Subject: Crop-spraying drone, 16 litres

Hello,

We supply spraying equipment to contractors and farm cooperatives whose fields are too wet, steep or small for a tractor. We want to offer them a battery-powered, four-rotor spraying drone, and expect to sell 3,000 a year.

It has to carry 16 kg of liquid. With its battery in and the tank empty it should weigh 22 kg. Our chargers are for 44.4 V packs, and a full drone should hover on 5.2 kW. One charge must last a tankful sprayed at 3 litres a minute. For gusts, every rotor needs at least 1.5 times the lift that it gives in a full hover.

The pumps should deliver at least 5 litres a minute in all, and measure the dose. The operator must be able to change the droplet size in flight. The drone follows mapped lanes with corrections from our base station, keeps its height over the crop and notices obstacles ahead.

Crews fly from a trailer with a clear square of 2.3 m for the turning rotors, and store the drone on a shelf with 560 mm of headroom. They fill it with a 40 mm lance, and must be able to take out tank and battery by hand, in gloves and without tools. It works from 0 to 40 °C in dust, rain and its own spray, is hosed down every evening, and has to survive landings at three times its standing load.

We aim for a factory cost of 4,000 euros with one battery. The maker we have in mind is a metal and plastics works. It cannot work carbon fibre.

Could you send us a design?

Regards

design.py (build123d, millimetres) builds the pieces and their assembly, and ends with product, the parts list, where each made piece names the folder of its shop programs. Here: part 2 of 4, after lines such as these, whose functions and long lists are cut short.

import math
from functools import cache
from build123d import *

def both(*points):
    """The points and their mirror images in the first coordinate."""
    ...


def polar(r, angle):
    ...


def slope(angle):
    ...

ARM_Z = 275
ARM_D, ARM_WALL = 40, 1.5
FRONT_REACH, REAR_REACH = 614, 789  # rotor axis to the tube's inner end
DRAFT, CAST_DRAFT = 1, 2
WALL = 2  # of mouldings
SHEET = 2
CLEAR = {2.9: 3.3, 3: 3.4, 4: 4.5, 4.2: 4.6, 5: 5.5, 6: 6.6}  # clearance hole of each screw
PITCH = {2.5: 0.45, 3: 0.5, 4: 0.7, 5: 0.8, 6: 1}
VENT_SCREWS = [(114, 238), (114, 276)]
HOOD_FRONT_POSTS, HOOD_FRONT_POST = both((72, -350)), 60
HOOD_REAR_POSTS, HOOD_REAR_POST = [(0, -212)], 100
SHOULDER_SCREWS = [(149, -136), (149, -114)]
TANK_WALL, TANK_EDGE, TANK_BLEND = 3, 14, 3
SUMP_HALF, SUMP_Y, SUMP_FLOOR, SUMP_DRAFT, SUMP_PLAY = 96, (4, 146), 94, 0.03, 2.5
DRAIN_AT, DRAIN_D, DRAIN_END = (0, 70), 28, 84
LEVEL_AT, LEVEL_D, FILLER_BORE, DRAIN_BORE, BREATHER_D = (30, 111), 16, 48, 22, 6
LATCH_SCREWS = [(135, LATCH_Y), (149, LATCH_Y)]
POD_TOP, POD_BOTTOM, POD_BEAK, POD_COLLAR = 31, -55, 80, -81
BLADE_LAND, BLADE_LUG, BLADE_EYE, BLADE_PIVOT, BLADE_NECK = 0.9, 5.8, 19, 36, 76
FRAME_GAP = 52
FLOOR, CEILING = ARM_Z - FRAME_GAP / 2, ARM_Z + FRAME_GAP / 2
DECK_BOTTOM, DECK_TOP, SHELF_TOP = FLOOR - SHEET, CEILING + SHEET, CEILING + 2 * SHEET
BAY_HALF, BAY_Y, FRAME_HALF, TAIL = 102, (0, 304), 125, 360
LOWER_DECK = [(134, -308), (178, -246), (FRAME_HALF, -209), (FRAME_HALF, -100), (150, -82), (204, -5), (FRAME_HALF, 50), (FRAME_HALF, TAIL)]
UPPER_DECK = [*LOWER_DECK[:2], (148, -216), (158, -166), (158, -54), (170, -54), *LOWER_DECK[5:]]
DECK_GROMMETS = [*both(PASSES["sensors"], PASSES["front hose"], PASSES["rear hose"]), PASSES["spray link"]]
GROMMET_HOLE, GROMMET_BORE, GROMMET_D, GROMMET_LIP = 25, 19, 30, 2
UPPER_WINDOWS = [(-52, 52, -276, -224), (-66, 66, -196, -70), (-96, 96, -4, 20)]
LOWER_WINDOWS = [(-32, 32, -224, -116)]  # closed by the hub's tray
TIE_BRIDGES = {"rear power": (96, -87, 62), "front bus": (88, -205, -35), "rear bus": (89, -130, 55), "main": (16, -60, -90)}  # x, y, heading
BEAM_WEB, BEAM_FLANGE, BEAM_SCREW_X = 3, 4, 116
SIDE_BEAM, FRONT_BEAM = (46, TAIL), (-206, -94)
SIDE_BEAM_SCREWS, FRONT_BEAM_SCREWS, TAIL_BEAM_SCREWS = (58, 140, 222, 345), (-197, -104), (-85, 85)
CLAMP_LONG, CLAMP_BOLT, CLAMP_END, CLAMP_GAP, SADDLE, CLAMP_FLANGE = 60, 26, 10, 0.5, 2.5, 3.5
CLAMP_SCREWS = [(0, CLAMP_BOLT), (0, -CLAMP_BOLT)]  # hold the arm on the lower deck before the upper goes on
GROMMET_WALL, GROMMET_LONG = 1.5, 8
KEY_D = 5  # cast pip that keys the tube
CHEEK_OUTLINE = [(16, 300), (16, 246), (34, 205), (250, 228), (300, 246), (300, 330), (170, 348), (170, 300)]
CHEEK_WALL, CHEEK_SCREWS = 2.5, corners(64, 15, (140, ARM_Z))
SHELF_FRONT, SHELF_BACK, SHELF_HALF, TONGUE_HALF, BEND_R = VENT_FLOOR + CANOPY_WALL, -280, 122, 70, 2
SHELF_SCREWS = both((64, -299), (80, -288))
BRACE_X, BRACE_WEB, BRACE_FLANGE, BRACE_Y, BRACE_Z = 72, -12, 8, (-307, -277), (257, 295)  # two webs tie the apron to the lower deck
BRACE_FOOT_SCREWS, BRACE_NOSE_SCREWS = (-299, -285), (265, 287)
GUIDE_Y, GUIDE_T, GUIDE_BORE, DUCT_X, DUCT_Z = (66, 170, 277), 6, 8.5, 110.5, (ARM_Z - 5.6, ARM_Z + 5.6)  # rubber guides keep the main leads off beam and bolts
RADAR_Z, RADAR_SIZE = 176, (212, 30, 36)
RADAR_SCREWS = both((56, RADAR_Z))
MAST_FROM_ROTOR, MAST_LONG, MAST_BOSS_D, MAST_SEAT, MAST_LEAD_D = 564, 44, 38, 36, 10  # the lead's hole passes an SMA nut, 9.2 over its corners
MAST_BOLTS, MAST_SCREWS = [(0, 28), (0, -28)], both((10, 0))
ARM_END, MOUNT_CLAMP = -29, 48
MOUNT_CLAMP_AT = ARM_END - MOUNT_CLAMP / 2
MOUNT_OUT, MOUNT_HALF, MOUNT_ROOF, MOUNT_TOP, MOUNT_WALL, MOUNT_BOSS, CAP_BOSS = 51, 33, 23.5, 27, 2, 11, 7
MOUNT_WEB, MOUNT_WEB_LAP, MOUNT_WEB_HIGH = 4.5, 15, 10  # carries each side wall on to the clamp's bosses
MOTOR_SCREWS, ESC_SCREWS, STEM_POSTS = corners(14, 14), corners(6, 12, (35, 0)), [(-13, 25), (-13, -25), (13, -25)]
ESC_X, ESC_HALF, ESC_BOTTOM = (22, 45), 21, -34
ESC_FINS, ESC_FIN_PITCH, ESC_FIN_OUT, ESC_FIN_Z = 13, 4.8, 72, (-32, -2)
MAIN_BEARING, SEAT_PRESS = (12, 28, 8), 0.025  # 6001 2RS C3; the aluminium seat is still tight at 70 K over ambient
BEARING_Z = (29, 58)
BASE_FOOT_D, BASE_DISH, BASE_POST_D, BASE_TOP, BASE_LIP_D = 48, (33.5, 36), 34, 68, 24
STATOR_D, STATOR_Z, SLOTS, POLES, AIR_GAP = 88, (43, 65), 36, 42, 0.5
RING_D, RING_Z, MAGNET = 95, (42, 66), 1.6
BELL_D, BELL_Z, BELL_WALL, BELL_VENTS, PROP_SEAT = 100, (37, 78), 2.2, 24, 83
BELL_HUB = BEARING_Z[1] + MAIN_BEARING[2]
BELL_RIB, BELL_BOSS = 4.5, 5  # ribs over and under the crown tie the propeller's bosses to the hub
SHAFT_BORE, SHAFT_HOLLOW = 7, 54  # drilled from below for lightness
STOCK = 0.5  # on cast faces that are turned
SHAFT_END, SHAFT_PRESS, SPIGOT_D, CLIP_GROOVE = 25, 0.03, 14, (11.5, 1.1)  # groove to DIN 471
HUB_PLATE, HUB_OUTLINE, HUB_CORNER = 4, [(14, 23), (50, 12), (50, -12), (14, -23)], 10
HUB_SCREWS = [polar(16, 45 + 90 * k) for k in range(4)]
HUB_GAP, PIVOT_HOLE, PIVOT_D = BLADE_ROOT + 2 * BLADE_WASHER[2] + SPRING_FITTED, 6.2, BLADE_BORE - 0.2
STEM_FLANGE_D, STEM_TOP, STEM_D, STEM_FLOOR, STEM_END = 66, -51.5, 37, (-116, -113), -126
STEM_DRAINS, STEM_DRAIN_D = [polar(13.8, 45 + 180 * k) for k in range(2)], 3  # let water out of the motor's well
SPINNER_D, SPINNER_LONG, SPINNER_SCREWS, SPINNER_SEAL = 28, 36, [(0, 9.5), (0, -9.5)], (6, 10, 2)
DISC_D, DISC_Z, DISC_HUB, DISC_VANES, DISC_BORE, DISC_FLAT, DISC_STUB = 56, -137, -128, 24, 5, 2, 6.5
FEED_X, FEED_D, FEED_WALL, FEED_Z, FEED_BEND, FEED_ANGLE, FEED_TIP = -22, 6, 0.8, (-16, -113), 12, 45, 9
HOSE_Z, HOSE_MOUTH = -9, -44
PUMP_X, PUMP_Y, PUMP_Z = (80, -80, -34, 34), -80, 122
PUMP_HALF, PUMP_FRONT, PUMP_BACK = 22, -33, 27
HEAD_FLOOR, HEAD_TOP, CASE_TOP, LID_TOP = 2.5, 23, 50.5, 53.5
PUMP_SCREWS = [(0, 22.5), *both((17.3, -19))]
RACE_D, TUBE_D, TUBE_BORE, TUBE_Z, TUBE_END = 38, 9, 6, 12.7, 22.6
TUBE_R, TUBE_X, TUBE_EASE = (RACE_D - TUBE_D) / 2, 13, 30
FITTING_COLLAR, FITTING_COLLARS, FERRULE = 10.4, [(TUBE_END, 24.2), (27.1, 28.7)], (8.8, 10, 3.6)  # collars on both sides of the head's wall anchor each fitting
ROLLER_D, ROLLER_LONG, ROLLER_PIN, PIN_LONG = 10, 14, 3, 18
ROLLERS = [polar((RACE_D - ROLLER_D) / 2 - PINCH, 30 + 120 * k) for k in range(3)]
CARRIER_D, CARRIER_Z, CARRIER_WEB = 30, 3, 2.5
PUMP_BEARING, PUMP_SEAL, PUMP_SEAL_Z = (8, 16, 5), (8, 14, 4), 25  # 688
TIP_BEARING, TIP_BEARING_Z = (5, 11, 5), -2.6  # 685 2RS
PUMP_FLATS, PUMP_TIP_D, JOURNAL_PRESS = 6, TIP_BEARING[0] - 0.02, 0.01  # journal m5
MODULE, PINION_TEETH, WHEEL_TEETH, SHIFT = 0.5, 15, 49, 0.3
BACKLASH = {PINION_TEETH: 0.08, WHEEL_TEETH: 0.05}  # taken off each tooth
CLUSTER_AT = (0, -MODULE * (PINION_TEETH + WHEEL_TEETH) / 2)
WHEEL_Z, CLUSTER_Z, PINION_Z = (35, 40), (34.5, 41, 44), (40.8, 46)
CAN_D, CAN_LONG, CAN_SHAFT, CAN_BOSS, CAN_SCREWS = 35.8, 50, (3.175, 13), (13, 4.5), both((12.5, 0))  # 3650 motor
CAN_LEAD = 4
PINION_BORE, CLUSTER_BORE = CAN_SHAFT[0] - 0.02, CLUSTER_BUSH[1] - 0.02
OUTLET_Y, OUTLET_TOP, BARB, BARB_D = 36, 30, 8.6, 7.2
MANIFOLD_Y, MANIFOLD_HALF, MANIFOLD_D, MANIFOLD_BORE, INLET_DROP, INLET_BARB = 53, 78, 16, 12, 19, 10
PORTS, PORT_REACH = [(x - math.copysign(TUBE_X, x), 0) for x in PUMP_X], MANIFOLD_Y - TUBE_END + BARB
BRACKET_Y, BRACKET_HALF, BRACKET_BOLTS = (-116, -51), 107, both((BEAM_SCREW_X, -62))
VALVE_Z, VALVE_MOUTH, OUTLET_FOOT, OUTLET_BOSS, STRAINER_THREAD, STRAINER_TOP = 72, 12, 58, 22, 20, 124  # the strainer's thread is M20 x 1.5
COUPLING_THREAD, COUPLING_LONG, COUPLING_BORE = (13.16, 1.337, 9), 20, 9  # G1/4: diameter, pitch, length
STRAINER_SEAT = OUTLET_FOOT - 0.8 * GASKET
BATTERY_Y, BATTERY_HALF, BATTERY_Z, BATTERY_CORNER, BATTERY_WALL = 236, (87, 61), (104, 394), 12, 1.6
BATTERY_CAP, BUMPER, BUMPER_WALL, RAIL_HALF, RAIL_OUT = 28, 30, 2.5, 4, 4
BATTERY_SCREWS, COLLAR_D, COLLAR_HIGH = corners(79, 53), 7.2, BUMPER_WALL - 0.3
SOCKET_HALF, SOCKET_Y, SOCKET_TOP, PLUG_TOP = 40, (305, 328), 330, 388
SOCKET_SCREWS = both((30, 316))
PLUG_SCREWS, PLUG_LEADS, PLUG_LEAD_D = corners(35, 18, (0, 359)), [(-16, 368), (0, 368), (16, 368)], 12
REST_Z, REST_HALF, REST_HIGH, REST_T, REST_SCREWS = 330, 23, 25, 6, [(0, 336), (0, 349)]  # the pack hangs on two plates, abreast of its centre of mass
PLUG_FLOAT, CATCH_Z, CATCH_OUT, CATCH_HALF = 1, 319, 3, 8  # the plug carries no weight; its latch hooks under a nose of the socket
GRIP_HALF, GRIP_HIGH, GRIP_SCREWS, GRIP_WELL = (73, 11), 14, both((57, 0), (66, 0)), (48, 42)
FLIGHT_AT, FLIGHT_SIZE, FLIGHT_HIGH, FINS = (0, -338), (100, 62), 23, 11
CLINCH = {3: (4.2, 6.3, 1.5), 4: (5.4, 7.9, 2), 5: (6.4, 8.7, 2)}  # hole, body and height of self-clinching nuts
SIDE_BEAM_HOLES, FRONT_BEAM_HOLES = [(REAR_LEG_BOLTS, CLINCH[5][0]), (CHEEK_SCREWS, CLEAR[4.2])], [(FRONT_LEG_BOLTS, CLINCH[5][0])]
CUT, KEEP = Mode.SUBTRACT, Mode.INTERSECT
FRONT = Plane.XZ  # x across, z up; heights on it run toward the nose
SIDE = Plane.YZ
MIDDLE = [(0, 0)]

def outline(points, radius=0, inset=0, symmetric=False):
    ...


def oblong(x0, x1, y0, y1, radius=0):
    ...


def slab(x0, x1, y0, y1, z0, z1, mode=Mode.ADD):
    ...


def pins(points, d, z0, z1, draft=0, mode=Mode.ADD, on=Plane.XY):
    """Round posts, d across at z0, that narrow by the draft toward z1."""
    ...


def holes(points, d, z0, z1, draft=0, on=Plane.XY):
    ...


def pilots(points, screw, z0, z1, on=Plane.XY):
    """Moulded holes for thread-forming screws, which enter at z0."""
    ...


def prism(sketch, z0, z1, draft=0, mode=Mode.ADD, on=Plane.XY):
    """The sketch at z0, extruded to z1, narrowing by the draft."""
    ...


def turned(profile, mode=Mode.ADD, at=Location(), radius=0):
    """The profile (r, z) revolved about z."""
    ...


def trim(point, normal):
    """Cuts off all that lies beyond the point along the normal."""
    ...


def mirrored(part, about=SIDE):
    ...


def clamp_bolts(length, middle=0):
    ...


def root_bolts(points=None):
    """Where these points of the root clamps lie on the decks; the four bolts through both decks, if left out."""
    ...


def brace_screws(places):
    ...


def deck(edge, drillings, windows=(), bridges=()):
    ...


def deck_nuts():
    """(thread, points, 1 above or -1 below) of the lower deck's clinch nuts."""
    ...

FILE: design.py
def make_lower_deck():
    nut_holes = [(points, CLINCH[d][0]) for d, points, _ in deck_nuts()]
    return deck(LOWER_DECK, [*nut_holes, (SOCKET_SCREWS, CLEAR[4]), (DECK_GROMMETS, GROMMET_HOLE)], LOWER_WINDOWS, TIE_BRIDGES.values())


def make_upper_deck():
    socket = (-SOCKET_HALF - 3, SOCKET_HALF + 3, BAY_Y[1] - 20, SOCKET_Y[1] + CATCH_OUT + 1)
    return deck(UPPER_DECK, [(root_bolts(), CLEAR[5]), (root_bolts(CLAMP_SCREWS), 8.5), (SHELF_SCREWS + both(*LATCH_SCREWS), CLEAR[4]), (both(*SHOULDER_SCREWS), CLEAR[2.9]),
                             (HOOD_REAR_POSTS, CLEAR[3])], [*UPPER_WINDOWS, socket])


def beam_section():
    """An extruded channel (x, z), open toward the bay, where it is the cable duct."""
    half, web = FRAME_GAP / 2, FRAME_HALF - BEAM_WEB
    upper = [(FRAME_HALF, half), (BAY_HALF, half), (BAY_HALF, half - BEAM_FLANGE), (web, half - BEAM_FLANGE)]
    return outline(upper + [(x, -z) for x, z in reversed(upper)], 0.6)


def beam(span, screws, drillings=()):
    with BuildPart() as part:
        prism(beam_section(), -span[1], -span[0], on=FRONT)
        holes([(BEAM_SCREW_X, y) for y in screws], 4, -FRAME_GAP, FRAME_GAP)
        for points, d in drillings:
            holes([(y, z - ARM_Z) for y, z in points], d, FRAME_HALF, FRAME_HALF - BEAM_WEB, on=SIDE)
    return part.part


def make_side_beam():
    return beam(SIDE_BEAM, SIDE_BEAM_SCREWS, SIDE_BEAM_HOLES)


def make_front_beam():
    return beam(FRONT_BEAM, FRONT_BEAM_SCREWS, FRONT_BEAM_HOLES)


def make_tail_beam():
    return beam((0.5 - BAY_HALF, BAY_HALF - 0.5), TAIL_BEAM_SCREWS)


def saddle(length, middle=0, half=CLAMP_BOLT + 6):
    """Adds a flanged half sleeve over the arm, not yet bored."""
    with BuildPart() as sleeve:
        pins(MIDDLE, ARM_D + 2 * SADDLE, -length, length, on=SIDE)
        slab(-length, length, -half, half, 0, CLAMP_FLANGE)
        prism(oblong(-length / 2, length / 2, -half, half, 6), CLAMP_GAP, ARM_D, CAST_DRAFT, KEEP)
    add(sleeve.part.moved(Pos(middle, 0, 0)))


def half_clamp(length, high, screw, middle=()):
    bolts = clamp_bolts(length)
    with BuildPart() as clamp:
        saddle(length)
        pins(bolts, 2 * screw + 0.4, high, CLAMP_GAP, -1.5)
        if middle:
            pins(middle, 7.8, high, CLAMP_GAP, -1.5)
            holes(middle, CLEAR[4], high, 0, -1.5)
            for x, _ in bolts[::2]:
                prism(oblong(x - 1.8, x + 1.8, -CLAMP_BOLT, CLAMP_BOLT), CLAMP_GAP, high, 1.5)
        holes(MIDDLE, ARM_D, -length, length, on=SIDE)
        holes(bolts, CLEAR[screw], high, 0, -1.5)
        pins(MIDDLE, KEY_D + 0.1, ARM_D / 2 + 1, ARM_D / 2 - ARM_WALL, 5)
    return clamp.part


def make_root_clamp():
    return half_clamp(CLAMP_LONG, FRAME_GAP / 2, 5, CLAMP_SCREWS)


def arm_holes(reach):
    """(x, diameter) of the upright holes through a tube: for the clamps' keys and the antenna leads."""
    return [(MOUNT_CLAMP_AT, KEY_D), (CLAMP_LONG / 2 - reach, KEY_D)] + [(-MAST_FROM_ROTOR, MAST_LEAD_D)] * (reach == REAR_REACH)


def arm(reach):
    with BuildPart() as tube:
        pins(MIDDLE, ARM_D, -reach, ARM_END, on=SIDE)
        holes(MIDDLE, ARM_D - 2 * ARM_WALL, -reach, ARM_END, on=SIDE)
        for x, d in arm_holes(reach):
            holes([(x, 0)], d, -ARM_D, ARM_D)
    return tube.part


def make_front_arm():
    return arm(FRONT_REACH)


def make_rear_arm():
    return arm(REAR_REACH)


def make_arm_grommet():
    """Lines the tube's inner end, which is z = 0, where the cables and the hose enter."""
    bore = ARM_D - 2 * ARM_WALL
    with BuildPart() as grommet:
        pins(MIDDLE, ARM_D, 0, -GROMMET_WALL, DRAFT)
        pins(MIDDLE, bore + 0.3, 0, GROMMET_LONG, DRAFT)
        holes(MIDDLE, bore - 2 * GROMMET_WALL, -GROMMET_WALL, GROMMET_LONG, DRAFT)
        fillet(grommet.edges().group_by(Axis.Z)[0].sort_by(SortBy.RADIUS)[0], 1)
    return grommet.part


def make_deck_grommet():
    """For a wall of 2, which stands on z = 0."""
    with BuildPart() as grommet:
        for z in (-GROMMET_LIP, SHEET):
            pins(MIDDLE, GROMMET_D, z, z + GROMMET_LIP)
        fillet(grommet.edges().filter_by(GeomType.CIRCLE), 0.8)
        pins(MIDDLE, GROMMET_HOLE, 0, SHEET)
        holes(MIDDLE, GROMMET_BORE, -GROMMET_LIP, SHEET + GROMMET_LIP)
    return grommet.part


@cache
def make_left_cheek():
    """Closes the side beam's duct, guides the tank, and carries the battery: the rail's guides flare into a funnel and two shelves."""
    face, near, far = BAY_HALF - CHEEK_WALL, RAIL_HALF + 0.3, REST_HALF + 1
    guide = [(near, 232), (near + 2.2, 232), (near + 2.2, REST_Z - 9), (near + 7, REST_Z - 2.5), (far - 2.2, REST_Z - 2.5), (far - 2.2, 290), (far, 290), (far, REST_Z), (near + 6, REST_Z), (near, REST_Z - 8)]
    with BuildPart() as cheek:
        prism(outline(CHEEK_OUTLINE, 5), BAY_HALF, face, 2, on=SIDE)
        for way in (1, -1):
            prism(outline([(BATTERY_Y + way * y, z) for y, z in guide], 0.6), face, BATTERY_HALF[0] + 0.5, DRAFT, on=SIDE)
        sill = FLOOR + BEAM_FLANGE  # a ledge hands the battery's weight to the beam
        prism(oblong(BATTERY_Y - REST_HALF, BATTERY_Y + REST_HALF, sill, sill + CHEEK_WALL, 0.6), BAY_HALF, BAY_HALF + 6, DRAFT / 2, on=SIDE)
        for y in (44, 110):
            prism(oblong(y - 1, y + 1, 218, 297, 0.9), face, SUMP_HALF + SUMP_PLAY, DRAFT, on=SIDE)
        prism(oblong(SUMP_Y[1] - 1.1, SUMP_Y[1] + 1.1, 222, 297, 0.7), face, SUMP_HALF - TANK_EDGE - 2, 0.6, on=SIDE)  # stop behind the sump
        pins(CHEEK_SCREWS, 8.6, BAY_HALF, FRAME_HALF - BEAM_WEB, DRAFT, on=SIDE)
        pilots(CHEEK_SCREWS, 4.2, FRAME_HALF - BEAM_WEB, BAY_HALF, SIDE)
    return cheek.part


def make_right_cheek():
    return mirrored(make_left_cheek())


def shelf_plan():
    with BuildSketch() as plan:
        add(outline([(SHELF_HALF, SHELF_FRONT + BEND_R + SHEET), (SHELF_HALF, SHELF_FRONT + 18), (88, SHELF_BACK)], symmetric=True))
        add(oblong(-36, 36, FLIGHT_AT[1] - 22, FLIGHT_AT[1] + 22, 6), mode=CUT)
        for points, screw in ((SHELF_SCREWS, 4), (HOOD_FRONT_POSTS + case_feet(FLIGHT_SIZE, FLIGHT_AT), 3)):
            with Locations(points):
                Circle(CLEAR[screw] / 2, mode=CUT)
    return plan.sketch


def shelf_apron():
    top = DECK_TOP - BEND_R
    with BuildSketch() as apron:
        add(outline([(SHELF_HALF, top), (SHELF_HALF, 230), (TONGUE_HALF, 214), (TONGUE_HALF, RADAR_Z - 15)], symmetric=True))
        fillet(apron.vertices().filter_by_position(Axis.Y, 0, top - 1), 4)
        add(outline([(60, top - 14), (60, 238), (46, 222), (46, RADAR_Z + 18)], 5, symmetric=True), mode=CUT)
        for points, d in ((both(*VENT_SCREWS), CLINCH[3][0]), (RADAR_SCREWS + brace_screws(BRACE_NOSE_SCREWS), CLEAR[4]), ([(0, RADAR_Z)], 16)):
            with Locations(points):
                Circle(d / 2, mode=CUT)
    return apron.sketch


def make_nose_frame():
    y, z = SHELF_FRONT + BEND_R + SHEET, DECK_TOP - BEND_R
    with BuildPart() as frame:
        pins([(y, z)], 2 * (BEND_R + SHEET), -SHELF_HALF, SHELF_HALF, on=SIDE)
        holes([(y, z)], 2 * BEND_R, -SHELF_HALF, SHELF_HALF, on=SIDE)
        slab(-SHELF_HALF, SHELF_HALF, y - 10, y, z, z + 10, KEEP)
        prism(shelf_plan(), DECK_TOP, SHELF_TOP)
        prism(shelf_apron(), -SHELF_FRONT - SHEET, -SHELF_FRONT, on=FRONT)
    return frame.part


def brace_web():
    """(y, z), up to its two bends."""
    front, foot = SHELF_FRONT + 2 * SHEET + BEND_R, FLOOR + SHEET + BEND_R
    return outline([(front, BRACE_Z[0]), (front, BRACE_Z[1]), (front + 24, BRACE_Z[1]), (BRACE_Y[1], foot + 12), (BRACE_Y[1], foot), (BRACE_Y[0], foot), (BRACE_Y[0] - 4, BRACE_Z[0])])


def make_nose_brace():
    """Its screws lie at x = 0."""
    face, out = SHELF_FRONT + SHEET, BEND_R + SHEET
    with BuildPart() as brace:
        prism(brace_web(), BRACE_WEB, BRACE_WEB + SHEET, on=SIDE)
        for v, span, on in ((face, BRACE_Z, Plane.XY), (FLOOR, [-y for y in BRACE_Y], FRONT)):
            angle = oblong(BRACE_WEB, 30, v, v + 30, out) - oblong(BRACE_WEB + SHEET, 40, v + SHEET, v + 40, BEND_R)
            prism(angle & oblong(BRACE_WEB, BRACE_FLANGE, v, v + out), *sorted(span), on=on)
        holes([(0, y) for y in BRACE_FOOT_SCREWS], CLEAR[4], FLOOR, FLOOR + SHEET)
        holes([(0, z) for z in BRACE_NOSE_SCREWS], CLINCH[4][0], -face, -face - SHEET, on=FRONT)
    return brace.part


def make_lead_guide():
    """Fills the side beam's duct; the leads are pushed in through its slits."""
    half = FRAME_GAP / 2 - BEAM_FLANGE
    with BuildPart() as guide:
        prism(oblong(BAY_HALF, FRAME_HALF - BEAM_WEB, ARM_Z - half, ARM_Z + half, 2), 0, GUIDE_T)
        holes([(DUCT_X, z) for z in DUCT_Z], GUIDE_BORE, 0, GUIDE_T)
        for z in DUCT_Z:
            slab(BAY_HALF, DUCT_X, z - 1, z + 1, 0, GUIDE_T, CUT)
    return guide.part


def make_mast_clamp():
    with BuildPart() as clamp:
        saddle(MAST_LONG, half=MAST_BOLTS[0][1] + 6)
        pins(MIDDLE, MAST_BOSS_D, CLAMP_GAP, MAST_SEAT, 2)
        holes(MIDDLE, ARM_D, -MAST_LONG, MAST_LONG, on=SIDE)
        holes(MIDDLE, MAST_BOSS_D - 2 * SADDLE, 0, MAST_SEAT - SADDLE, 2)
        holes(MAST_BOLTS, CLEAR[4], 0, CLAMP_FLANGE)
        holes(MAST_SCREWS, CLEAR[3], 0, MAST_SEAT)
        holes(MIDDLE, MAST_LEAD_D, 0, MAST_SEAT)
    return clamp.part


def antenna(profile):
    """Stands on the mast clamp; the boot of its lead reaches into the arm."""
    with BuildPart() as part:
        turned([(0, MAST_SEAT), *profile, (0, profile[-1][1])])
        fillet(part.edges().group_by(Axis.Z)[-1], 3)
        pins(MIDDLE, MAST_LEAD_D - 0.3, 13, MAST_SEAT)
        holes(MAST_SCREWS, 3, MAST_SEAT, MAST_SEAT + 7)
    return part.part


def make_rtk_antenna():
    return antenna([(18, MAST_SEAT), (18, 46), (23, 50), (23, 60), (17, 72), (15, 76), (14, 116)])


def make_link_antenna():
    return antenna([(17, MAST_SEAT), (15, 45), (10, 48), (9, 114)])


# Motor mount and lift motor
def lead_way(play=1):
    """Room for the boot of the stator's leads."""
    return oblong(-8 - play, 8 + play, 21 - play, 27 + play, 2 + play)


def make_motor_mount(drilled=True):
    bolts = clamp_bolts(MOUNT_CLAMP, MOUNT_CLAMP_AT)

    def plan(inset):
        with BuildSketch() as sketch:
            add(oblong(ARM_END - 1 + inset * 1.5, MOUNT_OUT - inset, inset - MOUNT_HALF, MOUNT_HALF - inset))
            fillet(sketch.vertices().group_by(Axis.X)[-1], 20 - inset)
            fillet(sketch.vertices().group_by(Axis.X)[0], 6 - inset)
        return sketch.sketch

    with BuildPart() as mount:
        prism(plan(0), CLAMP_GAP, MOUNT_TOP, CAST_DRAFT)
        fillet(mount.edges().group_by(Axis.Z)[-1], 3)
        saddle(MOUNT_CLAMP + 1, MOUNT_CLAMP_AT + 0.5, CLAMP_BOLT + 5)
        pins(bolts, 8.6, MOUNT_BOSS, CLAMP_GAP, -CAST_DRAFT)
        start, end, edge = bolts[-1][0], ARM_END + MOUNT_WEB_LAP, CLAMP_BOLT + 5
        flare = [(MOUNT_CLAMP_AT, edge - 2), (ARM_END + 5, MOUNT_HALF), (end, MOUNT_HALF), (end, edge - 2)]
        for side in (1, -1):
            prism(oblong(start, end, side * ARM_D / 2, side * edge), CLAMP_GAP, CLAMP_FLANGE, CAST_DRAFT)
            prism(oblong(start, end, side * (edge - MOUNT_WEB), side * edge), CLAMP_GAP, MOUNT_WEB_HIGH, CAST_DRAFT)
            prism(outline([(x, side * y) for x, y in flare]), CLAMP_GAP, MOUNT_WEB_HIGH, CAST_DRAFT)
        prism(plan(MOUNT_WALL), CLAMP_GAP, MOUNT_ROOF, CAST_DRAFT, CUT)
        holes(MIDDLE, ARM_D - 4, ARM_END - 5, ARM_END + 6, on=SIDE)
        with BuildPart(mode=CUT):  # the tube's seat ends at a drafted stop
            pins(MIDDLE, ARM_D, POD_COLLAR, ARM_END + 2, on=SIDE)
            trim((ARM_END, 0, ARM_D / 2), (1, 0, slope(CAST_DRAFT)))
        pins([(MOUNT_CLAMP_AT, 0)], KEY_D + 0.1, ARM_D / 2 + 1, ARM_D / 2 - ARM_WALL, 5)
        pins(MIDDLE, MAIN_BEARING[1] - 0.2, MOUNT_TOP, BEARING_Z[0], 3)  # pilots the motor and retains its lower bearing
        holes(MIDDLE, 23.5, MOUNT_ROOF, BEARING_Z[0], 3)
        prism(lead_way(1.2), MOUNT_ROOF, MOUNT_TOP, 3, CUT)
        holes(MOTOR_SCREWS, CLEAR[4], MOUNT_ROOF, MOUNT_TOP, -3)
        holes(ESC_SCREWS + STEM_POSTS, CLEAR[3], MOUNT_TOP, MOUNT_ROOF, -3)
        if drilled:
            holes(bolts, 4, 0, MOUNT_BOSS)
    return mount.part


def make_mount_cap():
    with BuildPart() as cap:
        add(half_clamp(MOUNT_CLAMP, CAP_BOSS, 4))
        prism(oblong(-MOUNT_CLAMP, MOUNT_CLAMP, -CLAMP_BOLT - 5, CLAMP_BOLT + 5), 0, ARM_D, CAST_DRAFT, KEEP)
    return cap.part


def make_motor_base(machined=True):
    bore, stock = MAIN_BEARING[1] - SEAT_PRESS, 0 if machined else STOCK
    with BuildPart() as base:
        pins(MIDDLE, BELL_D, *BASE_DISH, 3)
        for k in range(8):  # air and drain windows
            prism(outline([(31, -7), (45, -13), (45, 13), (31, 7)], 3), *BASE_DISH, 3, CUT, Plane.XY.rotated((0, 0, 22.5 + 45 * k)))
        pins(MIDDLE, BASE_POST_D + 2, BASE_DISH[0], MOUNT_TOP - stock, CAST_DRAFT)
        pins(MOTOR_SCREWS, 8.6, BASE_DISH[0], MOUNT_TOP - stock, CAST_DRAFT)
        pins(MIDDLE, BASE_POST_D + 4, BASE_DISH[1], STATOR_Z[0] + stock, CAST_DRAFT)
        prism(lead_way(1.2), MOUNT_TOP - 1, BASE_DISH[1], CAST_DRAFT, CUT)
        if machined:
            turned([(0, STATOR_Z[0]), (BASE_POST_D / 2 - 0.03, STATOR_Z[0]), (BASE_POST_D / 2 - 0.03, BASE_TOP - 0.5), (BASE_POST_D / 2 - 0.53, BASE_TOP), (0, BASE_TOP)])
            turned([(0, MOUNT_TOP), (bore / 2 + 0.5, MOUNT_TOP), (bore / 2, MOUNT_TOP + 0.5), (bore / 2, BELL_HUB), (0, BELL_HUB)], CUT)
            holes(MOTOR_SCREWS, 4, MOUNT_TOP, STATOR_Z[0])
        else:
            pins(MIDDLE, BASE_POST_D + stock, BASE_TOP, STATOR_Z[0], -DRAFT)
            holes(MIDDLE, bore - stock, MOUNT_TOP - stock, BELL_HUB - stock, DRAFT)
        holes(MIDDLE, BASE_LIP_D, BASE_TOP, BELL_HUB - 1, -3)
    return base.part


def make_bearing_spacer():
    with BuildPart() as spacer:
        pins(MIDDLE, MAIN_BEARING[1] - 0.1, BEARING_Z[0] + MAIN_BEARING[2], BEARING_Z[1])
        holes(MIDDLE, BASE_LIP_D, BEARING_Z[0], BEARING_Z[1])
    return spacer.part


def make_stator():
    low, high = STATOR_Z
    with BuildPart() as stator:
        with BuildSketch(Plane.XY.offset(low)):
            Circle(STATOR_D / 2)
            Circle(BASE_POST_D / 2, mode=CUT)
            with PolarLocations(STATOR_D / 2 - 5, SLOTS, 180 / SLOTS):
                Rectangle(12, 1.6, mode=CUT)
            with Locations([polar(23.5, 135 + 45 * k) for k in range(7)]):
                Circle(4.5, mode=CUT)
        extrude(amount=high - low)
        with BuildSketch(Plane.XY.offset(low - 3.5)):  # coils
            with PolarLocations(STATOR_D / 2 - 6.5, SLOTS):
                Rectangle(8.5, 5.2)
        extrude(amount=high - low + 7)
        prism(lead_way(0), MOUNT_ROOF - 1, low)
    return stator.part


def make_magnet_ring():
    inner = STATOR_D / 2 + AIR_GAP
    with BuildPart() as ring:
        with BuildSketch(Plane.XY.offset(RING_Z[0])):
            Circle(RING_D / 2 - 0.03)
            Circle(inner + MAGNET, mode=CUT)
            with PolarLocations(inner + 1, POLES):
                Rectangle(2, 5.4)
        extrude(amount=RING_Z[1] - RING_Z[0])
    return ring.part


def make_motor_bell(machined=True):
    (rim, top), stock = BELL_Z, 0 if machined else STOCK
    with BuildPart() as bell:
        pins(MIDDLE, BELL_D, rim, top, DRAFT)
        fillet(bell.edges().group_by(Axis.Z)[-1], 2.5)
        holes(MIDDLE, RING_D - 0.6, rim, top - BELL_WALL, DRAFT)
        holes([polar(42.5, k * 360 / BELL_VENTS) for k in range(BELL_VENTS)], 5.5, top - BELL_WALL, top, 4)
        pins(MIDDLE, 20, top, PROP_SEAT + stock, 3)
        pins(HUB_SCREWS, 9, top, PROP_SEAT + stock, 3)
        pins(MIDDLE, 17.6, top - BELL_WALL, BELL_HUB - stock, 3)
        pins(HUB_SCREWS, 9, top - BELL_WALL, top - BELL_BOSS, 3)
        for x, y in HUB_SCREWS:
            rib = Rot(0, 0, math.degrees(math.atan2(y, x))) * oblong(0, math.hypot(x, y), -BELL_RIB / 2, BELL_RIB / 2)
            prism(rib, top, PROP_SEAT + stock, 3)
            prism(rib, top - BELL_WALL, top - BELL_BOSS, 3)
        if machined:
            turned([(0, rim), (RING_D / 2 + 0.4, rim), (RING_D / 2, rim + 0.4), (RING_D / 2, RING_Z[1]), (0, RING_Z[1])], CUT)
            holes(MIDDLE, MAIN_BEARING[0], BELL_HUB, PROP_SEAT)
            holes(HUB_SCREWS, 4, BELL_HUB, PROP_SEAT)
        else:
            holes(MIDDLE, MAIN_BEARING[0] - 0.8, BELL_HUB - stock, PROP_SEAT + stock, 1.5)
    return bell.part


def shaft_profile():
    """(r, z) from the circlip's end up to the head, which centres the propeller."""
    r, fat, top = MAIN_BEARING[0] / 2, (MAIN_BEARING[0] + SHAFT_PRESS) / 2, PROP_SEAT + HUB_PLATE + 2
    return [(r - 0.6, SHAFT_END), (r, SHAFT_END + 0.6), (r, BELL_HUB + 0.5), (fat, BELL_HUB + 1.5), (fat, PROP_SEAT), (SPIGOT_D / 2, PROP_SEAT), (SPIGOT_D / 2, top)]


def make_motor_shaft():
    profile, (groove, wide) = shaft_profile(), CLIP_GROOVE
    with BuildPart() as shaft:
        turned([(0, SHAFT_END), *profile, (0, profile[-1][1])])
        r, point = SHAFT_BORE / 2, SHAFT_END + SHAFT_HOLLOW
        turned([(0, SHAFT_END), (r, SHAFT_END), (r, point - r * slope(20)), (0, point)], CUT)
        turned([(groove / 2, BEARING_Z[0]), (groove, BEARING_Z[0]), (groove, BEARING_Z[0] - wide), (groove / 2, BEARING_Z[0] - wide)], CUT)
    return shaft.part


def make_hub_plate():
    with BuildPart() as plate:
        prism(outline(HUB_OUTLINE, HUB_CORNER, symmetric=True), 0, HUB_PLATE)
        holes(MIDDLE, SPIGOT_D + 0.2, 0, HUB_PLATE)
        holes(HUB_SCREWS, CLEAR[4], 0, HUB_PLATE)
        holes(both((BLADE_PIVOT, 0)), PIVOT_HOLE, 0, HUB_PLATE)
    return plate.part


def make_hub_spacer():
    """The folded blades stop at its corners."""
    with BuildPart() as spacer:
        prism(oblong(-16, 16, -16, 16, 4.7), 0, HUB_GAP, CAST_DRAFT)
        holes(MIDDLE, 24, 0, HUB_GAP, CAST_DRAFT)
        holes(HUB_SCREWS, CLEAR[4], HUB_GAP, 0, -CAST_DRAFT)
    return spacer.part


def make_blade_bush():
    """The pivot bolt clamps it between the hub plates, and the blade swings on it."""
    with BuildPart() as bush:
        pins(MIDDLE, PIVOT_D, 0, HUB_GAP)
        chamfer(bush.edges().group_by(Axis.Z)[-1], 0.3)
        holes(MIDDLE, PIVOT_HOLE, 0, HUB_GAP)
    return bush.part


def make_motor_controller():
    with BuildPart() as case:
        prism(oblong(*ESC_X, -ESC_HALF, ESC_HALF, 4), ESC_BOTTOM, MOUNT_ROOF)
        fins = [ESC_FIN_PITCH * (k - ESC_FINS // 2) for k in range(ESC_FINS)]
        slab(ESC_X[1] - 1, ESC_X[1] + 2, fins[0] - 0.5, fins[-1] + 0.5, *ESC_FIN_Z)
        for y in fins:
            slab(ESC_X[1], ESC_FIN_OUT, y - 0.5, y + 0.5, *ESC_FIN_Z)
        slab(ESC_FIN_OUT, ESC_FIN_OUT + 2, -16, 16, -24, -15)  # lamp
        holes(ESC_SCREWS, 3, MOUNT_ROOF, MOUNT_ROOF - 6)
    return case.part


# Atomizer
def make_atomizer_stem():
    under = POD_BOTTOM
    with BuildPart() as stem:
        pins(MIDDLE, STEM_FLANGE_D, STEM_TOP, under, 2)
        pins(MIDDLE, STEM_D, under, STEM_END, 0.6)
        for k in (0, 40, 80, 155, 205, 280, 320):  # gussets
            with BuildPart():
                prism(oblong(10, 32, -1.1, 1.1), under, under - 18, DRAFT, on=Plane.XY.rotated((0, 0, k)))
                turned([(0, under), (31, under), (28, under - 9), (17, under - 17), (0, under - 17)], KEEP)
        holes(MIDDLE, STEM_D - 2 * WALL, STEM_TOP, STEM_FLOOR[1], 0.6)
        holes(MIDDLE, STEM_D - 2 * WALL - 1.4, STEM_END, STEM_FLOOR[0], DRAFT)
        prism(outline([(4, STEM_END), (3.5, STEM_FLOOR[0])], symmetric=True), -STEM_D, -12, mode=CUT, on=SIDE)
        holes(MIDDLE, SPINNER_SEAL[0] + 1, *STEM_FLOOR)
        holes(MIDDLE, SPINNER_SEAL[1], STEM_FLOOR[1], STEM_FLOOR[1] - SPINNER_SEAL[2])
        holes(SPINNER_SCREWS, CLEAR[3], *STEM_FLOOR)
        holes(STEM_DRAINS, STEM_DRAIN_D, *STEM_FLOOR)
        holes(STEM_POSTS, CLEAR[3], STEM_TOP, under)
        holes([(FEED_X, 0)], FEED_D + 0.08, STEM_TOP, under)
    return stem.part


def make_atomizer_motor():
    face = STEM_FLOOR[1]
    with BuildPart() as motor:
        pins(MIDDLE, SPINNER_D, face, face + SPINNER_LONG)
        chamfer(motor.edges().filter_by(GeomType.CIRCLE), 0.8)
        holes(MIDDLE, SPINNER_SEAL[0] + 0.06, face, face + SPINNER_LONG - 4)
        holes(SPINNER_SCREWS, 3, face, face + 6)
    return motor.part

def make_atomizer_shaft():
    """The nut seats on its steel shoulder, and the flat drives the disc."""
    with BuildPart() as shaft:
        pins(MIDDLE, DISC_BORE, DISC_Z, DISC_HUB)
        trim((DISC_FLAT, 0, 0), (1, 0, 0))
        pins(MIDDLE, SPINNER_SEAL[0], DISC_HUB, STEM_FLOOR[1] + SPINNER_LONG - 4.1)
        pins(MIDDLE, 4, DISC_Z - DISC_STUB, DISC_Z)
    return shaft.part


def make_spray_disc():
    rim, well, rise = DISC_D / 2, 15, 3
    with BuildPart() as disc:
        turned([(0, DISC_Z), (well, DISC_Z), (rim, DISC_Z + rise), (rim - 0.1, DISC_Z + rise + 1.2), (well, DISC_Z + 1.8), (5, DISC_Z + 1.8), (4.7, DISC_HUB), (0, DISC_HUB)])
        with BuildSketch(Plane.XY.offset(DISC_Z)):
            with PolarLocations((well + rim) / 2 + 0.5, DISC_VANES):
                Rectangle(rim - well - 3, 1)
        vanes = extrude(amount=rise + 1.8, mode=Mode.PRIVATE)
        with BuildPart():
            add(vanes)
            turned([(well, DISC_Z - 1), (rim, DISC_Z - 1), (rim, DISC_Z + rise + 0.5), (well, DISC_Z + 0.5)], CUT)
        with BuildPart(mode=CUT):
            pins(MIDDLE, DISC_BORE + 0.05, DISC_HUB, DISC_Z, -0.6)
            trim((DISC_FLAT + 0.03, 0, DISC_HUB), (1, 0, slope(0.6)))
    return disc.part


def make_feed_tube():
    with BuildPart() as tube:
        with BuildLine() as line:
            drop = Line((FEED_X, FEED_Z[0]), (FEED_X, FEED_Z[1]))
            bend = JernArc(drop @ 1, drop % 1, FEED_BEND, FEED_ANGLE)
            Line(bend @ 1, bend @ 1 + (bend % 1) * FEED_TIP)
        with BuildSketch(Plane((FEED_X, 0, FEED_Z[0]))):
            Circle(FEED_D / 2)
            Circle(FEED_D / 2 - FEED_WALL, mode=CUT)
        sweep(path=FRONT * line.wire())
    return tube.part


def make_feed_elbow():
    with BuildPart() as elbow:
        pins([(0, HOSE_Z)], 13, HOSE_MOUTH, FEED_X + 6.5, on=SIDE)
        pins([(FEED_X, 0)], 11, HOSE_Z, FEED_Z[0] - 14)
        holes([(0, HOSE_Z)], 6, HOSE_MOUTH, FEED_X + 3, on=SIDE)
        holes([(FEED_X, 0)], 4.4, HOSE_Z, FEED_Z[0])
        holes([(FEED_X, 0)], FEED_D, FEED_Z[0], FEED_Z[0] - 14)
    return elbow.part


# Pumps
def horseshoe(radius, back, corner):
    with BuildSketch() as sketch:
        add(oblong(-radius, radius, 0, back))
        fillet(sketch.vertices().group_by(Axis.Y)[-1], corner)
        Circle(radius)
    return sketch.sketch


def make_pump_head():
    race = RACE_D / 2 + (HEAD_TOP - TUBE_Z) * slope(0.6)
    with BuildPart() as head:
        prism(horseshoe(PUMP_HALF, PUMP_BACK, 2), HEAD_TOP, 0, 0.6)
        fillet(head.edges().group_by(Axis.Z)[0], 1.5)
        prism(horseshoe(race, PUMP_BACK - 2.5, 0.6), HEAD_TOP, HEAD_FLOOR, 0.6, CUT)
        pins(PUMP_SCREWS[1:], 8.6, HEAD_TOP, 0, 0.6)
        pins(PUMP_SCREWS[:1], 7, HEAD_TOP, 1, -0.6)
        holes(PUMP_SCREWS, CLEAR[2.9], 0, HEAD_TOP, -0.6)
        pins(MIDDLE, TIP_BEARING[1] + 2 * WALL + 0.4, 0, TIP_BEARING_Z - 0.5 - WALL, DRAFT)
        holes(MIDDLE, TIP_BEARING[1] + 0.08, TIP_BEARING_Z, HEAD_FLOOR)
        holes(MIDDLE, TIP_BEARING[1] - 2, TIP_BEARING_Z - 0.5, TIP_BEARING_Z)
        for x in (TUBE_X, -TUBE_X):  # slots for the fittings
            prism(outline([(x + 4, HEAD_TOP + 9), (x - 4, HEAD_TOP + 9), (x - 3.7, TUBE_Z - 3.7), (x + 3.7, TUBE_Z - 3.7)], 3.5), -PUMP_BACK - 1, 3 - PUMP_BACK, mode=CUT, on=FRONT)
    return head.part


def pump_plan(inset=0):
    with BuildSketch() as plan:
        add(oblong(inset - PUMP_HALF, PUMP_HALF - inset, PUMP_FRONT + inset, PUMP_BACK - inset))
        fillet(plan.vertices().group_by(Axis.Y)[0], 8 - inset)
        fillet(plan.vertices().group_by(Axis.Y)[-1], 3 - inset)
    return plan.sketch


def make_gear_case():
    seat = PUMP_SEAL_Z + PUMP_SEAL[2]
    with BuildPart() as case:
        prism(pump_plan(), CASE_TOP, HEAD_TOP, 0.6)
        prism(pump_plan(WALL), CASE_TOP, PUMP_SEAL_Z, 0.6, CUT)
        pins(PUMP_SCREWS, 6.2, CASE_TOP, PUMP_SEAL_Z, -0.6)
        pins(MIDDLE, PUMP_BEARING[1] + 4, seat + PUMP_BEARING[2], PUMP_SEAL_Z, -DRAFT)
        for x in (TUBE_X, -TUBE_X):  # tongues close the head's slots over the fittings
            prism(oblong(x - 3.6, x + 3.6, PUMP_BACK - 2.5, PUMP_BACK - 0.6), HEAD_TOP, TUBE_Z + 3.75, 2)
        pins([CLUSTER_AT], 7, CLUSTER_Z[0] - 0.1, PUMP_SEAL_Z, -DRAFT)
        holes(MIDDLE, PUMP_BEARING[1] + 0.08, seat, seat + PUMP_BEARING[2])
        holes(MIDDLE, PUMP_SEAL[1], PUMP_SEAL_Z, seat)
        holes(MIDDLE, PUMP_SEAL[0] + 1, HEAD_TOP, PUMP_SEAL_Z)
        holes([CLUSTER_AT], ROLLER_PIN - 0.03, seat, CLUSTER_Z[0])
        pilots(PUMP_SCREWS, 2.9, CASE_TOP, CASE_TOP - 13)
        pilots(PUMP_SCREWS, 2.9, HEAD_TOP, HEAD_TOP + 13)
    return case.part


def make_gear_lid():
    pin_end = PUMP_SEAL_Z + PUMP_SEAL[2] + PIN_LONG + 0.1
    with BuildPart() as lid:
        prism(pump_plan(), CASE_TOP, LID_TOP, 2)
        pins([CLUSTER_AT], 6.5, CASE_TOP, CLUSTER_Z[2] + 0.2, DRAFT)
        holes([CLUSTER_AT], ROLLER_PIN + 0.03, pin_end, CLUSTER_Z[2], -0.6)
        holes([CLUSTER_AT], 1.6, pin_end, CASE_TOP, DRAFT)
        holes(MIDDLE, CAN_BOSS[0] + 0.1, CASE_TOP, LID_TOP)
        holes(CAN_SCREWS + PUMP_SCREWS, CLEAR[3], CASE_TOP, LID_TOP)
    return lid.part


@cache
def gear(teeth, shift, phase):
    """An involute outline of 20 degrees, with a tooth at the phase angle."""
    pitch, alpha = MODULE * teeth / 2, math.radians(20)
    base, tip, root = pitch * math.cos(alpha), pitch + MODULE * (1 + shift), pitch - MODULE * (1.25 - shift)
    half = (MODULE * (math.pi / 2 + 2 * shift * math.tan(alpha)) - BACKLASH[teeth]) / (2 * pitch) + math.tan(alpha) - alpha

    def flank(r, k, way):
        roll = math.acos(min(base / r, 1))
        return Vector(*polar(r, phase + 360 * k / teeth + way * math.degrees(half - math.tan(roll) + roll)))

    radii, edges = (root, (root + tip) / 2, tip), []
    for k in range(teeth):
        edges += [Edge.make_three_point_arc(*(flank(r, k, -1) for r in radii)), Edge.make_line(flank(tip, k, -1), flank(tip, k, 1)),
                  Edge.make_three_point_arc(*(flank(r, k, 1) for r in radii[::-1])), Edge.make_line(flank(root, k, 1), flank(root, k + 1, -1))]
    return Face(Wire(edges))


def round_or_flatted(d, flats=None):
    with BuildSketch() as sketch:
        Circle(d / 2)
        if flats:
            Rectangle(flats, d + 1, mode=KEEP)
    return sketch.sketch


def gear_levels(which, stock=0):
    """(bore, top, [(outline, underside), ...]) of each gear, the widest level first; stock is left in round bores for grinding."""
    return {"pinion": (round_or_flatted(PINION_BORE - 2 * stock), PINION_Z[1], [(gear(PINION_TEETH, SHIFT, -90), PINION_Z[0])]),
            "cluster": (round_or_flatted(CLUSTER_BORE - 2 * stock), CLUSTER_Z[2], [(gear(WHEEL_TEETH, -SHIFT, -90), CLUSTER_Z[1]), (gear(PINION_TEETH, SHIFT, 90), CLUSTER_Z[0])]),
            "wheel": (round_or_flatted(PUMP_BEARING[0] + 0.08, PUMP_FLATS + 0.06), WHEEL_Z[1], [(gear(WHEEL_TEETH, -SHIFT, 90), WHEEL_Z[0])])}[which]


def sintered_gear(which, stock=0):
    bore, top, levels = gear_levels(which, stock)
    with BuildPart() as part:
        for sketch, under in levels:
            prism(sketch, under, top)
        prism(bore, 0, top, mode=CUT)
    return part.part


def make_motor_pinion(stock=0):
    return sintered_gear("pinion", stock)


def make_cluster_gear(stock=0):
    return sintered_gear("cluster", stock)


def make_output_gear():
    return sintered_gear("wheel")


def pump_shaft_profile():
    r, tip = (PUMP_BEARING[0] + JOURNAL_PRESS) / 2, PUMP_TIP_D / 2
    return [(tip - 0.4, TIP_BEARING_Z), (tip, TIP_BEARING_Z + 0.4), (tip, CARRIER_Z - 0.3), (r - 0.5, CARRIER_Z - 0.3), (r, CARRIER_Z + 0.7), (r, WHEEL_Z[1])]


def make_pump_shaft():
    with BuildPart() as shaft:
        turned([(0, TIP_BEARING_Z), *pump_shaft_profile(), (0, WHEEL_Z[1])])
        for way in (1, -1):
            for z0, z1 in ((0, HEAD_TOP), (WHEEL_Z[0], WHEEL_Z[1])):
                slab(way * PUMP_FLATS / 2, way * PUMP_FLATS, -5, 5, z0, z1, CUT)
    return shaft.part


def make_roller_carrier():
    """Two, hub to hub, shut the roller pins in."""
    with BuildPart() as carrier:
        pins(MIDDLE, CARRIER_D, CARRIER_Z, CARRIER_Z + CARRIER_WEB, DRAFT)
        pins(MIDDLE, 11.6, CARRIER_Z, TUBE_Z, DRAFT)
        prism(round_or_flatted(PUMP_BEARING[0] + 0.35, PUMP_FLATS + 0.3), CARRIER_Z, TUBE_Z, 0.6, CUT)
        holes(ROLLERS, ROLLER_PIN - 0.03, TUBE_Z - PIN_LONG / 2 - 0.05, CARRIER_Z + CARRIER_WEB)
        holes(ROLLERS, 1.6, CARRIER_Z, CARRIER_Z + CARRIER_WEB)
    return carrier.part


def make_pump_roller():
    with BuildPart() as roller:
        pins(MIDDLE, ROLLER_D, -ROLLER_LONG / 2, ROLLER_LONG / 2)
        holes(MIDDLE, ROLLER_PIN + 0.1, -ROLLER_LONG / 2, ROLLER_LONG / 2)
    return roller.part


def make_pump_tube():
    ease = math.degrees(math.acos((TUBE_X + TUBE_EASE) / (TUBE_R + TUBE_EASE)))
    with BuildPart() as tube:
        with BuildLine(Plane.XY.offset(TUBE_Z)) as line:
            edge = Line((TUBE_X, TUBE_END), (TUBE_X, polar(TUBE_R + TUBE_EASE, ease)[1]))
            for end in (polar(TUBE_R, ease), polar(TUBE_R, 180 - ease), (-TUBE_X, (edge @ 1).Y)):
                edge = TangentArc(edge @ 1, end, tangent=edge % 1)
            Line(edge @ 1, (-TUBE_X, TUBE_END))
        with BuildSketch(Plane((TUBE_X, TUBE_END, TUBE_Z), (0, 0, 1), (0, 1, 0))):
            Circle(TUBE_D / 2)
            Circle(TUBE_BORE / 2, mode=CUT)
        sweep(path=line.wire())
    return tube.part


def make_pump_motor():
    """Face down on z = 0."""
    with BuildPart() as motor:
        pins(MIDDLE, CAN_D, 0, CAN_LONG - 7)
        fillet(motor.edges().group_by(Axis.Z)[0], 0.9)
        pins(MIDDLE, CAN_D - 1, CAN_LONG - 7, CAN_LONG)
        pins(MIDDLE, CAN_BOSS[0], -CAN_BOSS[1], CAN_LONG + 2 * CAN_LEAD)
        holes(MIDDLE, CAN_SHAFT[0] + 0.04, -CAN_BOSS[1], CAN_BOSS[1] + 1)
        holes(CAN_SCREWS, 3, 0, 3.6)
        pins([(0, CAN_LONG + CAN_LEAD)], 7, 0, 2 * CAN_LEAD, on=FRONT)  # moulded exit of the lead
    return motor.part


def make_pump_motor_shaft():
    with BuildPart() as shaft:
        pins(MIDDLE, CAN_SHAFT[0], -CAN_SHAFT[1], CAN_BOSS[1] + 0.9)
        chamfer(shaft.edges().group_by(Axis.Z)[0], 0.2)
    return shaft.part


def make_outlet_elbow():
    with BuildPart() as elbow:
        pins([(0, TUBE_Z)], BARB_D, BARB / 2 - TUBE_END, BARB - TUBE_END, 7, on=FRONT)
        pins([(0, TUBE_Z)], TUBE_BORE + 0.4, BARB / 2 - TUBE_END, -TUBE_END, on=FRONT)
        pins([(0, TUBE_Z)], 7.3, -TUBE_END, -OUTLET_Y - 4, on=FRONT)
        for y0, y1 in FITTING_COLLARS:
            pins([(0, TUBE_Z)], FITTING_COLLAR, -y0, -y1, on=FRONT)
        pins([(0, OUTLET_Y)], TUBE_BORE + 0.4, TUBE_Z, OUTLET_TOP)
        holes([(0, TUBE_Z)], 4.6, BARB - TUBE_END, -OUTLET_Y - 2.5, on=FRONT)
        holes([(0, OUTLET_Y)], 4.2, TUBE_Z, OUTLET_TOP)
    return elbow.part


def manifold_cores():
    """The bores that the slides form: from the left, from the right and from the pumps."""
    cores = []
    for points, d, start, on in ((MIDDLE, MANIFOLD_BORE, MANIFOLD_HALF, SIDE), (MIDDLE, MANIFOLD_BORE, -MANIFOLD_HALF, SIDE), (PORTS, 4.4, PORT_REACH, FRONT)):
        with BuildPart() as core:
            pins(points, d, start, 0, 0.6, on=on)
        cores.append(core.part)
    return cores


def make_manifold():
    """Its four barbs go straight into the pump tubes, and the pump heads hold it by their collars."""
    with BuildPart() as manifold:
        pins(MIDDLE, MANIFOLD_D, -MANIFOLD_HALF, MANIFOLD_HALF, on=SIDE)
        pins(PORTS, TUBE_BORE + 0.4, PORT_REACH - BARB / 2, 0, -DRAFT, on=FRONT)
        pins(PORTS, BARB_D, PORT_REACH - BARB / 2, PORT_REACH, 6, on=FRONT)
        pins(PORTS, 7.3, MANIFOLD_Y - TUBE_END, 0, on=FRONT)
        for y0, y1 in FITTING_COLLARS:
            for x, _ in PORTS:
                turned([(0, -y0), (FITTING_COLLAR / 2, -y0 - 0.2), (FITTING_COLLAR / 2, 0.2 - y1), (0, -y1)], at=FRONT.location * Pos(x, 0, MANIFOLD_Y))
        pins(MIDDLE, 10.4, 0, INLET_BARB - INLET_DROP, DRAFT)
        pins(MIDDLE, 8.6, 0, INLET_BARB / 2 - INLET_DROP)
        pins(MIDDLE, 9.6, INLET_BARB / 2 - INLET_DROP, -INLET_DROP, 8)
        holes(MIDDLE, 6.4, -INLET_DROP, 0, 0.6)
        add(manifold_cores(), mode=CUT)
    return manifold.part


def make_manifold_plug():
    with BuildPart() as plug:
        pins(MIDDLE, MANIFOLD_D, 0, WALL, 2)
        pins(MIDDLE, MANIFOLD_BORE, 0, -3, 0.6)
        holes(MIDDLE, MANIFOLD_BORE - 3, -3, 0, 2)
    return plug.part


def bracket_section():
    """The middle line (x, z) of the bracket's sheet, from flange to flange."""
    low, high, side = PUMP_Z + LID_TOP + SHEET / 2, DECK_BOTTOM - SHEET / 2, BRACKET_HALF - SHEET / 2
    return [(-FRAME_HALF, high), (-side, high), (-side, low), (side, low), (side, high), (FRAME_HALF, high)]


def bracket_holes():
    """(points, diameter) in its floor; the screw behind each motor holds only the pump's lid."""
    return [([(x + u, PUMP_Y + v) for x in PUMP_X for u, v in points], d) for points, d in ((MIDDLE, CAN_D + 1), (PUMP_SCREWS[1:], CLEAR[2.9]), ([(0, 21.5)], 9))]


def make_pump_bracket():
    with BuildPart() as bracket:
        with BuildSketch(FRONT.offset(-BRACKET_Y[1])):
            with BuildLine():
                FilletPolyline(*bracket_section(), radius=BEND_R + SHEET / 2)
            trace(line_width=SHEET)
        extrude(amount=BRACKET_Y[1] - BRACKET_Y[0], dir=(0, -1, 0))
        for points, d in bracket_holes():
            holes(points, d, PUMP_Z + LID_TOP, PUMP_Z + LID_TOP + SHEET)
        holes(BRACKET_BOLTS + both((BEAM_SCREW_X, FRONT_BEAM_SCREWS[1])), CLEAR[4], DECK_BOTTOM - SHEET, DECK_BOTTOM)
    return bracket.part


def make_tank_outlet():
    """Spin-welded on the sump's neck; the strainer screws into its foot and the coupling into its side."""
    d, _, long = COUPLING_THREAD
    with BuildPart() as outlet:
        pins(MIDDLE, DRAIN_D + 6, DRAIN_END - 2, DRAIN_END + 7)
        pins(MIDDLE, DRAIN_D, OUTLET_FOOT, DRAIN_END)
        pins([(0, VALVE_Z)], 19, 0, OUTLET_BOSS, on=FRONT)
        holes(MIDDLE, DRAIN_D + 0.3, DRAIN_END, DRAIN_END + 7)
        holes(MIDDLE, STRAINER_THREAD, OUTLET_FOOT, DRAIN_END)
        holes([(0, VALVE_Z)], 8, 0, OUTLET_BOSS, on=FRONT)
        holes([(0, VALVE_Z)], d, OUTLET_BOSS - long - 1, OUTLET_BOSS, on=FRONT)
    return outlet.part


def make_strainer():
    """Its slotted tube stands in the tank, and opens below a collar toward the coupling."""
    with BuildPart() as strainer:
        pins(MIDDLE, DRAIN_D + 4, STRAINER_SEAT - 6, STRAINER_SEAT)
        holes([polar(DRAIN_D / 2 + 3, 30 * k) for k in range(12)], 4, STRAINER_SEAT - 6, STRAINER_SEAT)
        pins(MIDDLE, STRAINER_THREAD, STRAINER_SEAT, OUTLET_FOOT + 9)
        pins(MIDDLE, 14, OUTLET_FOOT, STRAINER_TOP)
        pins(MIDDLE, STRAINER_THREAD - 0.3, DRAIN_END - 4, DRAIN_END)
        holes(MIDDLE, 11, OUTLET_FOOT, STRAINER_TOP - 2)
        holes([(0, VALVE_Z)], 8, -8, 8, on=FRONT)
        for k in range(10):
            slab(-4, 4, -8, 8, DRAIN_END + 6 + 3 * k, DRAIN_END + 7.5 + 3 * k, CUT)
    return strainer.part


def make_tank_coupling():
    (d, _, long), mouth = COUPLING_THREAD, OUTLET_BOSS + COUPLING_LONG
    axis = FRONT.location * Pos(0, VALVE_Z)
    with BuildPart() as body:
        turned([(3.2, OUTLET_BOSS - long), (d / 2, OUTLET_BOSS - long), (d / 2, OUTLET_BOSS), (8.5, OUTLET_BOSS), (8.5, mouth), (3.2, mouth)], at=axis)
        prism(Pos(0, VALVE_Z) * hexagon(19), OUTLET_BOSS, OUTLET_BOSS + 6, on=FRONT)
        slab(-5, 5, 1 - mouth, 9 - mouth, VALVE_Z + 6, VALVE_Z + 13)  # release button
        r = COUPLING_BORE / 2
        turned([(0, 0), (3.2, 0), (3.2, mouth - 12), (r, mouth - 12), (r, mouth - 3), (r - 0.5, mouth - 3), (r, mouth - 1), (r, mouth), (0, mouth)], CUT, axis)
    return body.part


def make_hose_insert():
    mouth, end, r = OUTLET_BOSS + COUPLING_LONG, DRAIN_AT[1] - VALVE_MOUTH, COUPLING_BORE / 2
    with BuildPart() as insert:
        turned([(3.2, mouth - 12), (r - 0.6, mouth - 12), (r, mouth - 10), (r, mouth - 3), (r - 0.5, mouth - 3), (r - 0.5, mouth), (7, mouth), (7, mouth + 4),
                (4.3, mouth + 4), (4.3, end - 5), (4.8, end - 5), (4, end), (3.2, end)], at=FRONT.location * Pos(0, VALVE_Z))
    return insert.part


def make_level_sensor():
    with BuildPart() as sensor:
        turned([(0, -16), (6.6, -8), (6, -8), (6, 2), (9, 2), (9, 5), (6, 5), (6, 14), (0, 14)])
    return sensor.part


def make_sensor_seal():
    """The sensor spreads it against the port, and its bead behind the tank's wall."""
    r = LEVEL_D / 2 + 0.2
    with BuildPart() as seal:
        turned([(5.8, 2), (10.5, 2), (10.5, 0), (r, 0), (r, -4), (r + 0.6, -4), (r - 0.8, -7.5), (5.8, -7.5)])
    return seal.part


# Battery
def battery_plan(inset=0):
    x, y = (v - inset for v in BATTERY_HALF)
    return oblong(-x, x, -y, y, BATTERY_CORNER - inset)


def battery_section(port=4):
    with BuildSketch() as section:
        add(battery_plan())
        Rectangle(2 * (BATTERY_HALF[0] + RAIL_OUT), 2 * RAIL_HALF)
        add(battery_plan(BATTERY_WALL), mode=CUT)
        with Locations([Pos(x, y) * Rot(0, 0, turn) * Pos(4, 0) for (x, y), turn in zip(BATTERY_SCREWS, (45, -45, 135, -135))]):
            fills = SlotOverall(16, 8, mode=Mode.PRIVATE)
        add(fills & battery_plan(1))
        with Locations(BATTERY_SCREWS):
            Circle(port / 2, mode=CUT)
    return section.sketch


def make_battery_case():
    back = -BATTERY_HALF[1]
    with BuildPart() as case:
        prism(battery_section(4 - PITCH[4]), *BATTERY_Z)
        for z, way in zip(BATTERY_Z, (1, -1)):
            holes(BATTERY_SCREWS, 4, z, z + way * 12)
        holes(PLUG_SCREWS, CLINCH[4][0], back, back + BATTERY_WALL, on=FRONT)
        holes(REST_SCREWS, 4, -BAY_HALF, BAY_HALF, on=SIDE)
        holes(PLUG_LEADS, PLUG_LEAD_D, back, back + 5, on=FRONT)
    return case.part


def battery_cap(well):
    x, y = GRIP_WELL
    with BuildPart() as room:
        prism(battery_plan(WALL), 0, BATTERY_CAP - WALL, DRAFT)
        pins(BATTERY_SCREWS, 9.6, 0, BATTERY_CAP, -0.6, CUT)
        if well:
            prism(oblong(-x - WALL, x + WALL, -y - WALL, y + WALL, 8), BATTERY_CAP, 2, 3, CUT)
    with BuildPart() as cap:
        prism(battery_plan(), 0, BATTERY_CAP, DRAFT)
        fillet(cap.edges().group_by(Axis.Z)[-1], 2)
        add(room.part, mode=CUT)
        if well:
            prism(oblong(-x, x, -y, y, 6), BATTERY_CAP, 2 + WALL, 3, CUT)
            holes(GRIP_SCREWS, CLEAR[4.2], BATTERY_CAP, BATTERY_CAP - WALL)
        pins(BATTERY_SCREWS, COLLAR_D, BATTERY_CAP, BATTERY_CAP + COLLAR_HIGH, DRAFT)  # take the screws' load past the bumpers
        holes(BATTERY_SCREWS, CLEAR[4], BATTERY_CAP + COLLAR_HIGH, 0, -0.6)
    return cap.part


def make_battery_top():
    """The fingers pass under the handle in its well."""
    return battery_cap(well=True)


def make_battery_handle():
    x, y = GRIP_HALF
    with BuildPart() as room:
        prism(oblong(CHEEK_WALL - x, x - CHEEK_WALL, CHEEK_WALL - y, y - CHEEK_WALL, 5.5), 0, GRIP_HIGH - CHEEK_WALL, DRAFT)
        fillet(room.edges().group_by(Axis.Z)[-1], 2.5)
        for k in range(-4, 5):
            prism(oblong(11 * k - 0.9, 11 * k + 0.9, -y, y), GRIP_HIGH, 0, DRAFT / 2, CUT)
        pins(GRIP_SCREWS, 9.6, 0, GRIP_HIGH, -DRAFT / 2, CUT)
    with BuildPart() as handle:
        prism(oblong(-x, x, -y, y, 8), 0, GRIP_HIGH, DRAFT)
        fillet(handle.edges().group_by(Axis.Z)[-1], 5)
        add(room.part, mode=CUT)
        pilots(GRIP_SCREWS, 4.2, 0, GRIP_HIGH - WALL)
    return handle.part


def rest_foot():
    """Where the rest's outer edge meets the drafted shelves of the cheek."""
    return REST_Z - (BAY_HALF - CHEEK_WALL - BATTERY_HALF[0] - RAIL_OUT - REST_T) * slope(DRAFT)


def make_battery_rest():
    rail = BATTERY_HALF[0] + RAIL_OUT
    with BuildPart() as rest:
        slab(rail, rail + REST_T, -REST_HALF, REST_HALF, rest_foot(), rest_foot() + REST_HIGH)
        holes(REST_SCREWS, CLEAR[4], rail, rail + REST_T, on=SIDE)
    return rest.part


def make_battery_bottom():
    return battery_cap(well=False)


def make_battery_bumper():
    """About its screw; it lies on z = 0 and wraps the corner toward +x and +y."""
    edge = BATTERY_HALF[0] - BATTERY_SCREWS[0][0]
    with BuildPart() as bumper:
        prism(oblong(-60, edge + BUMPER_WALL, -60, edge + BUMPER_WALL, BATTERY_CORNER + BUMPER_WALL), -BUMPER, BUMPER_WALL, 0.6)
        fillet(bumper.edges().group_by(Axis.Z)[-1], 2)
        prism(oblong(-70, edge, -70, edge, BATTERY_CORNER), -BUMPER, 0, 0.6, CUT)
        for normal in ((-1, 0, -0.2), (0, -1, -0.2), (-1, 0, 0.1), (0, -1, 0.1)):
            trim((edge - BUMPER, edge - BUMPER, 0), normal)
        holes(MIDDLE, COLLAR_D - 0.25, 0, BUMPER_WALL)
    return bumper.part
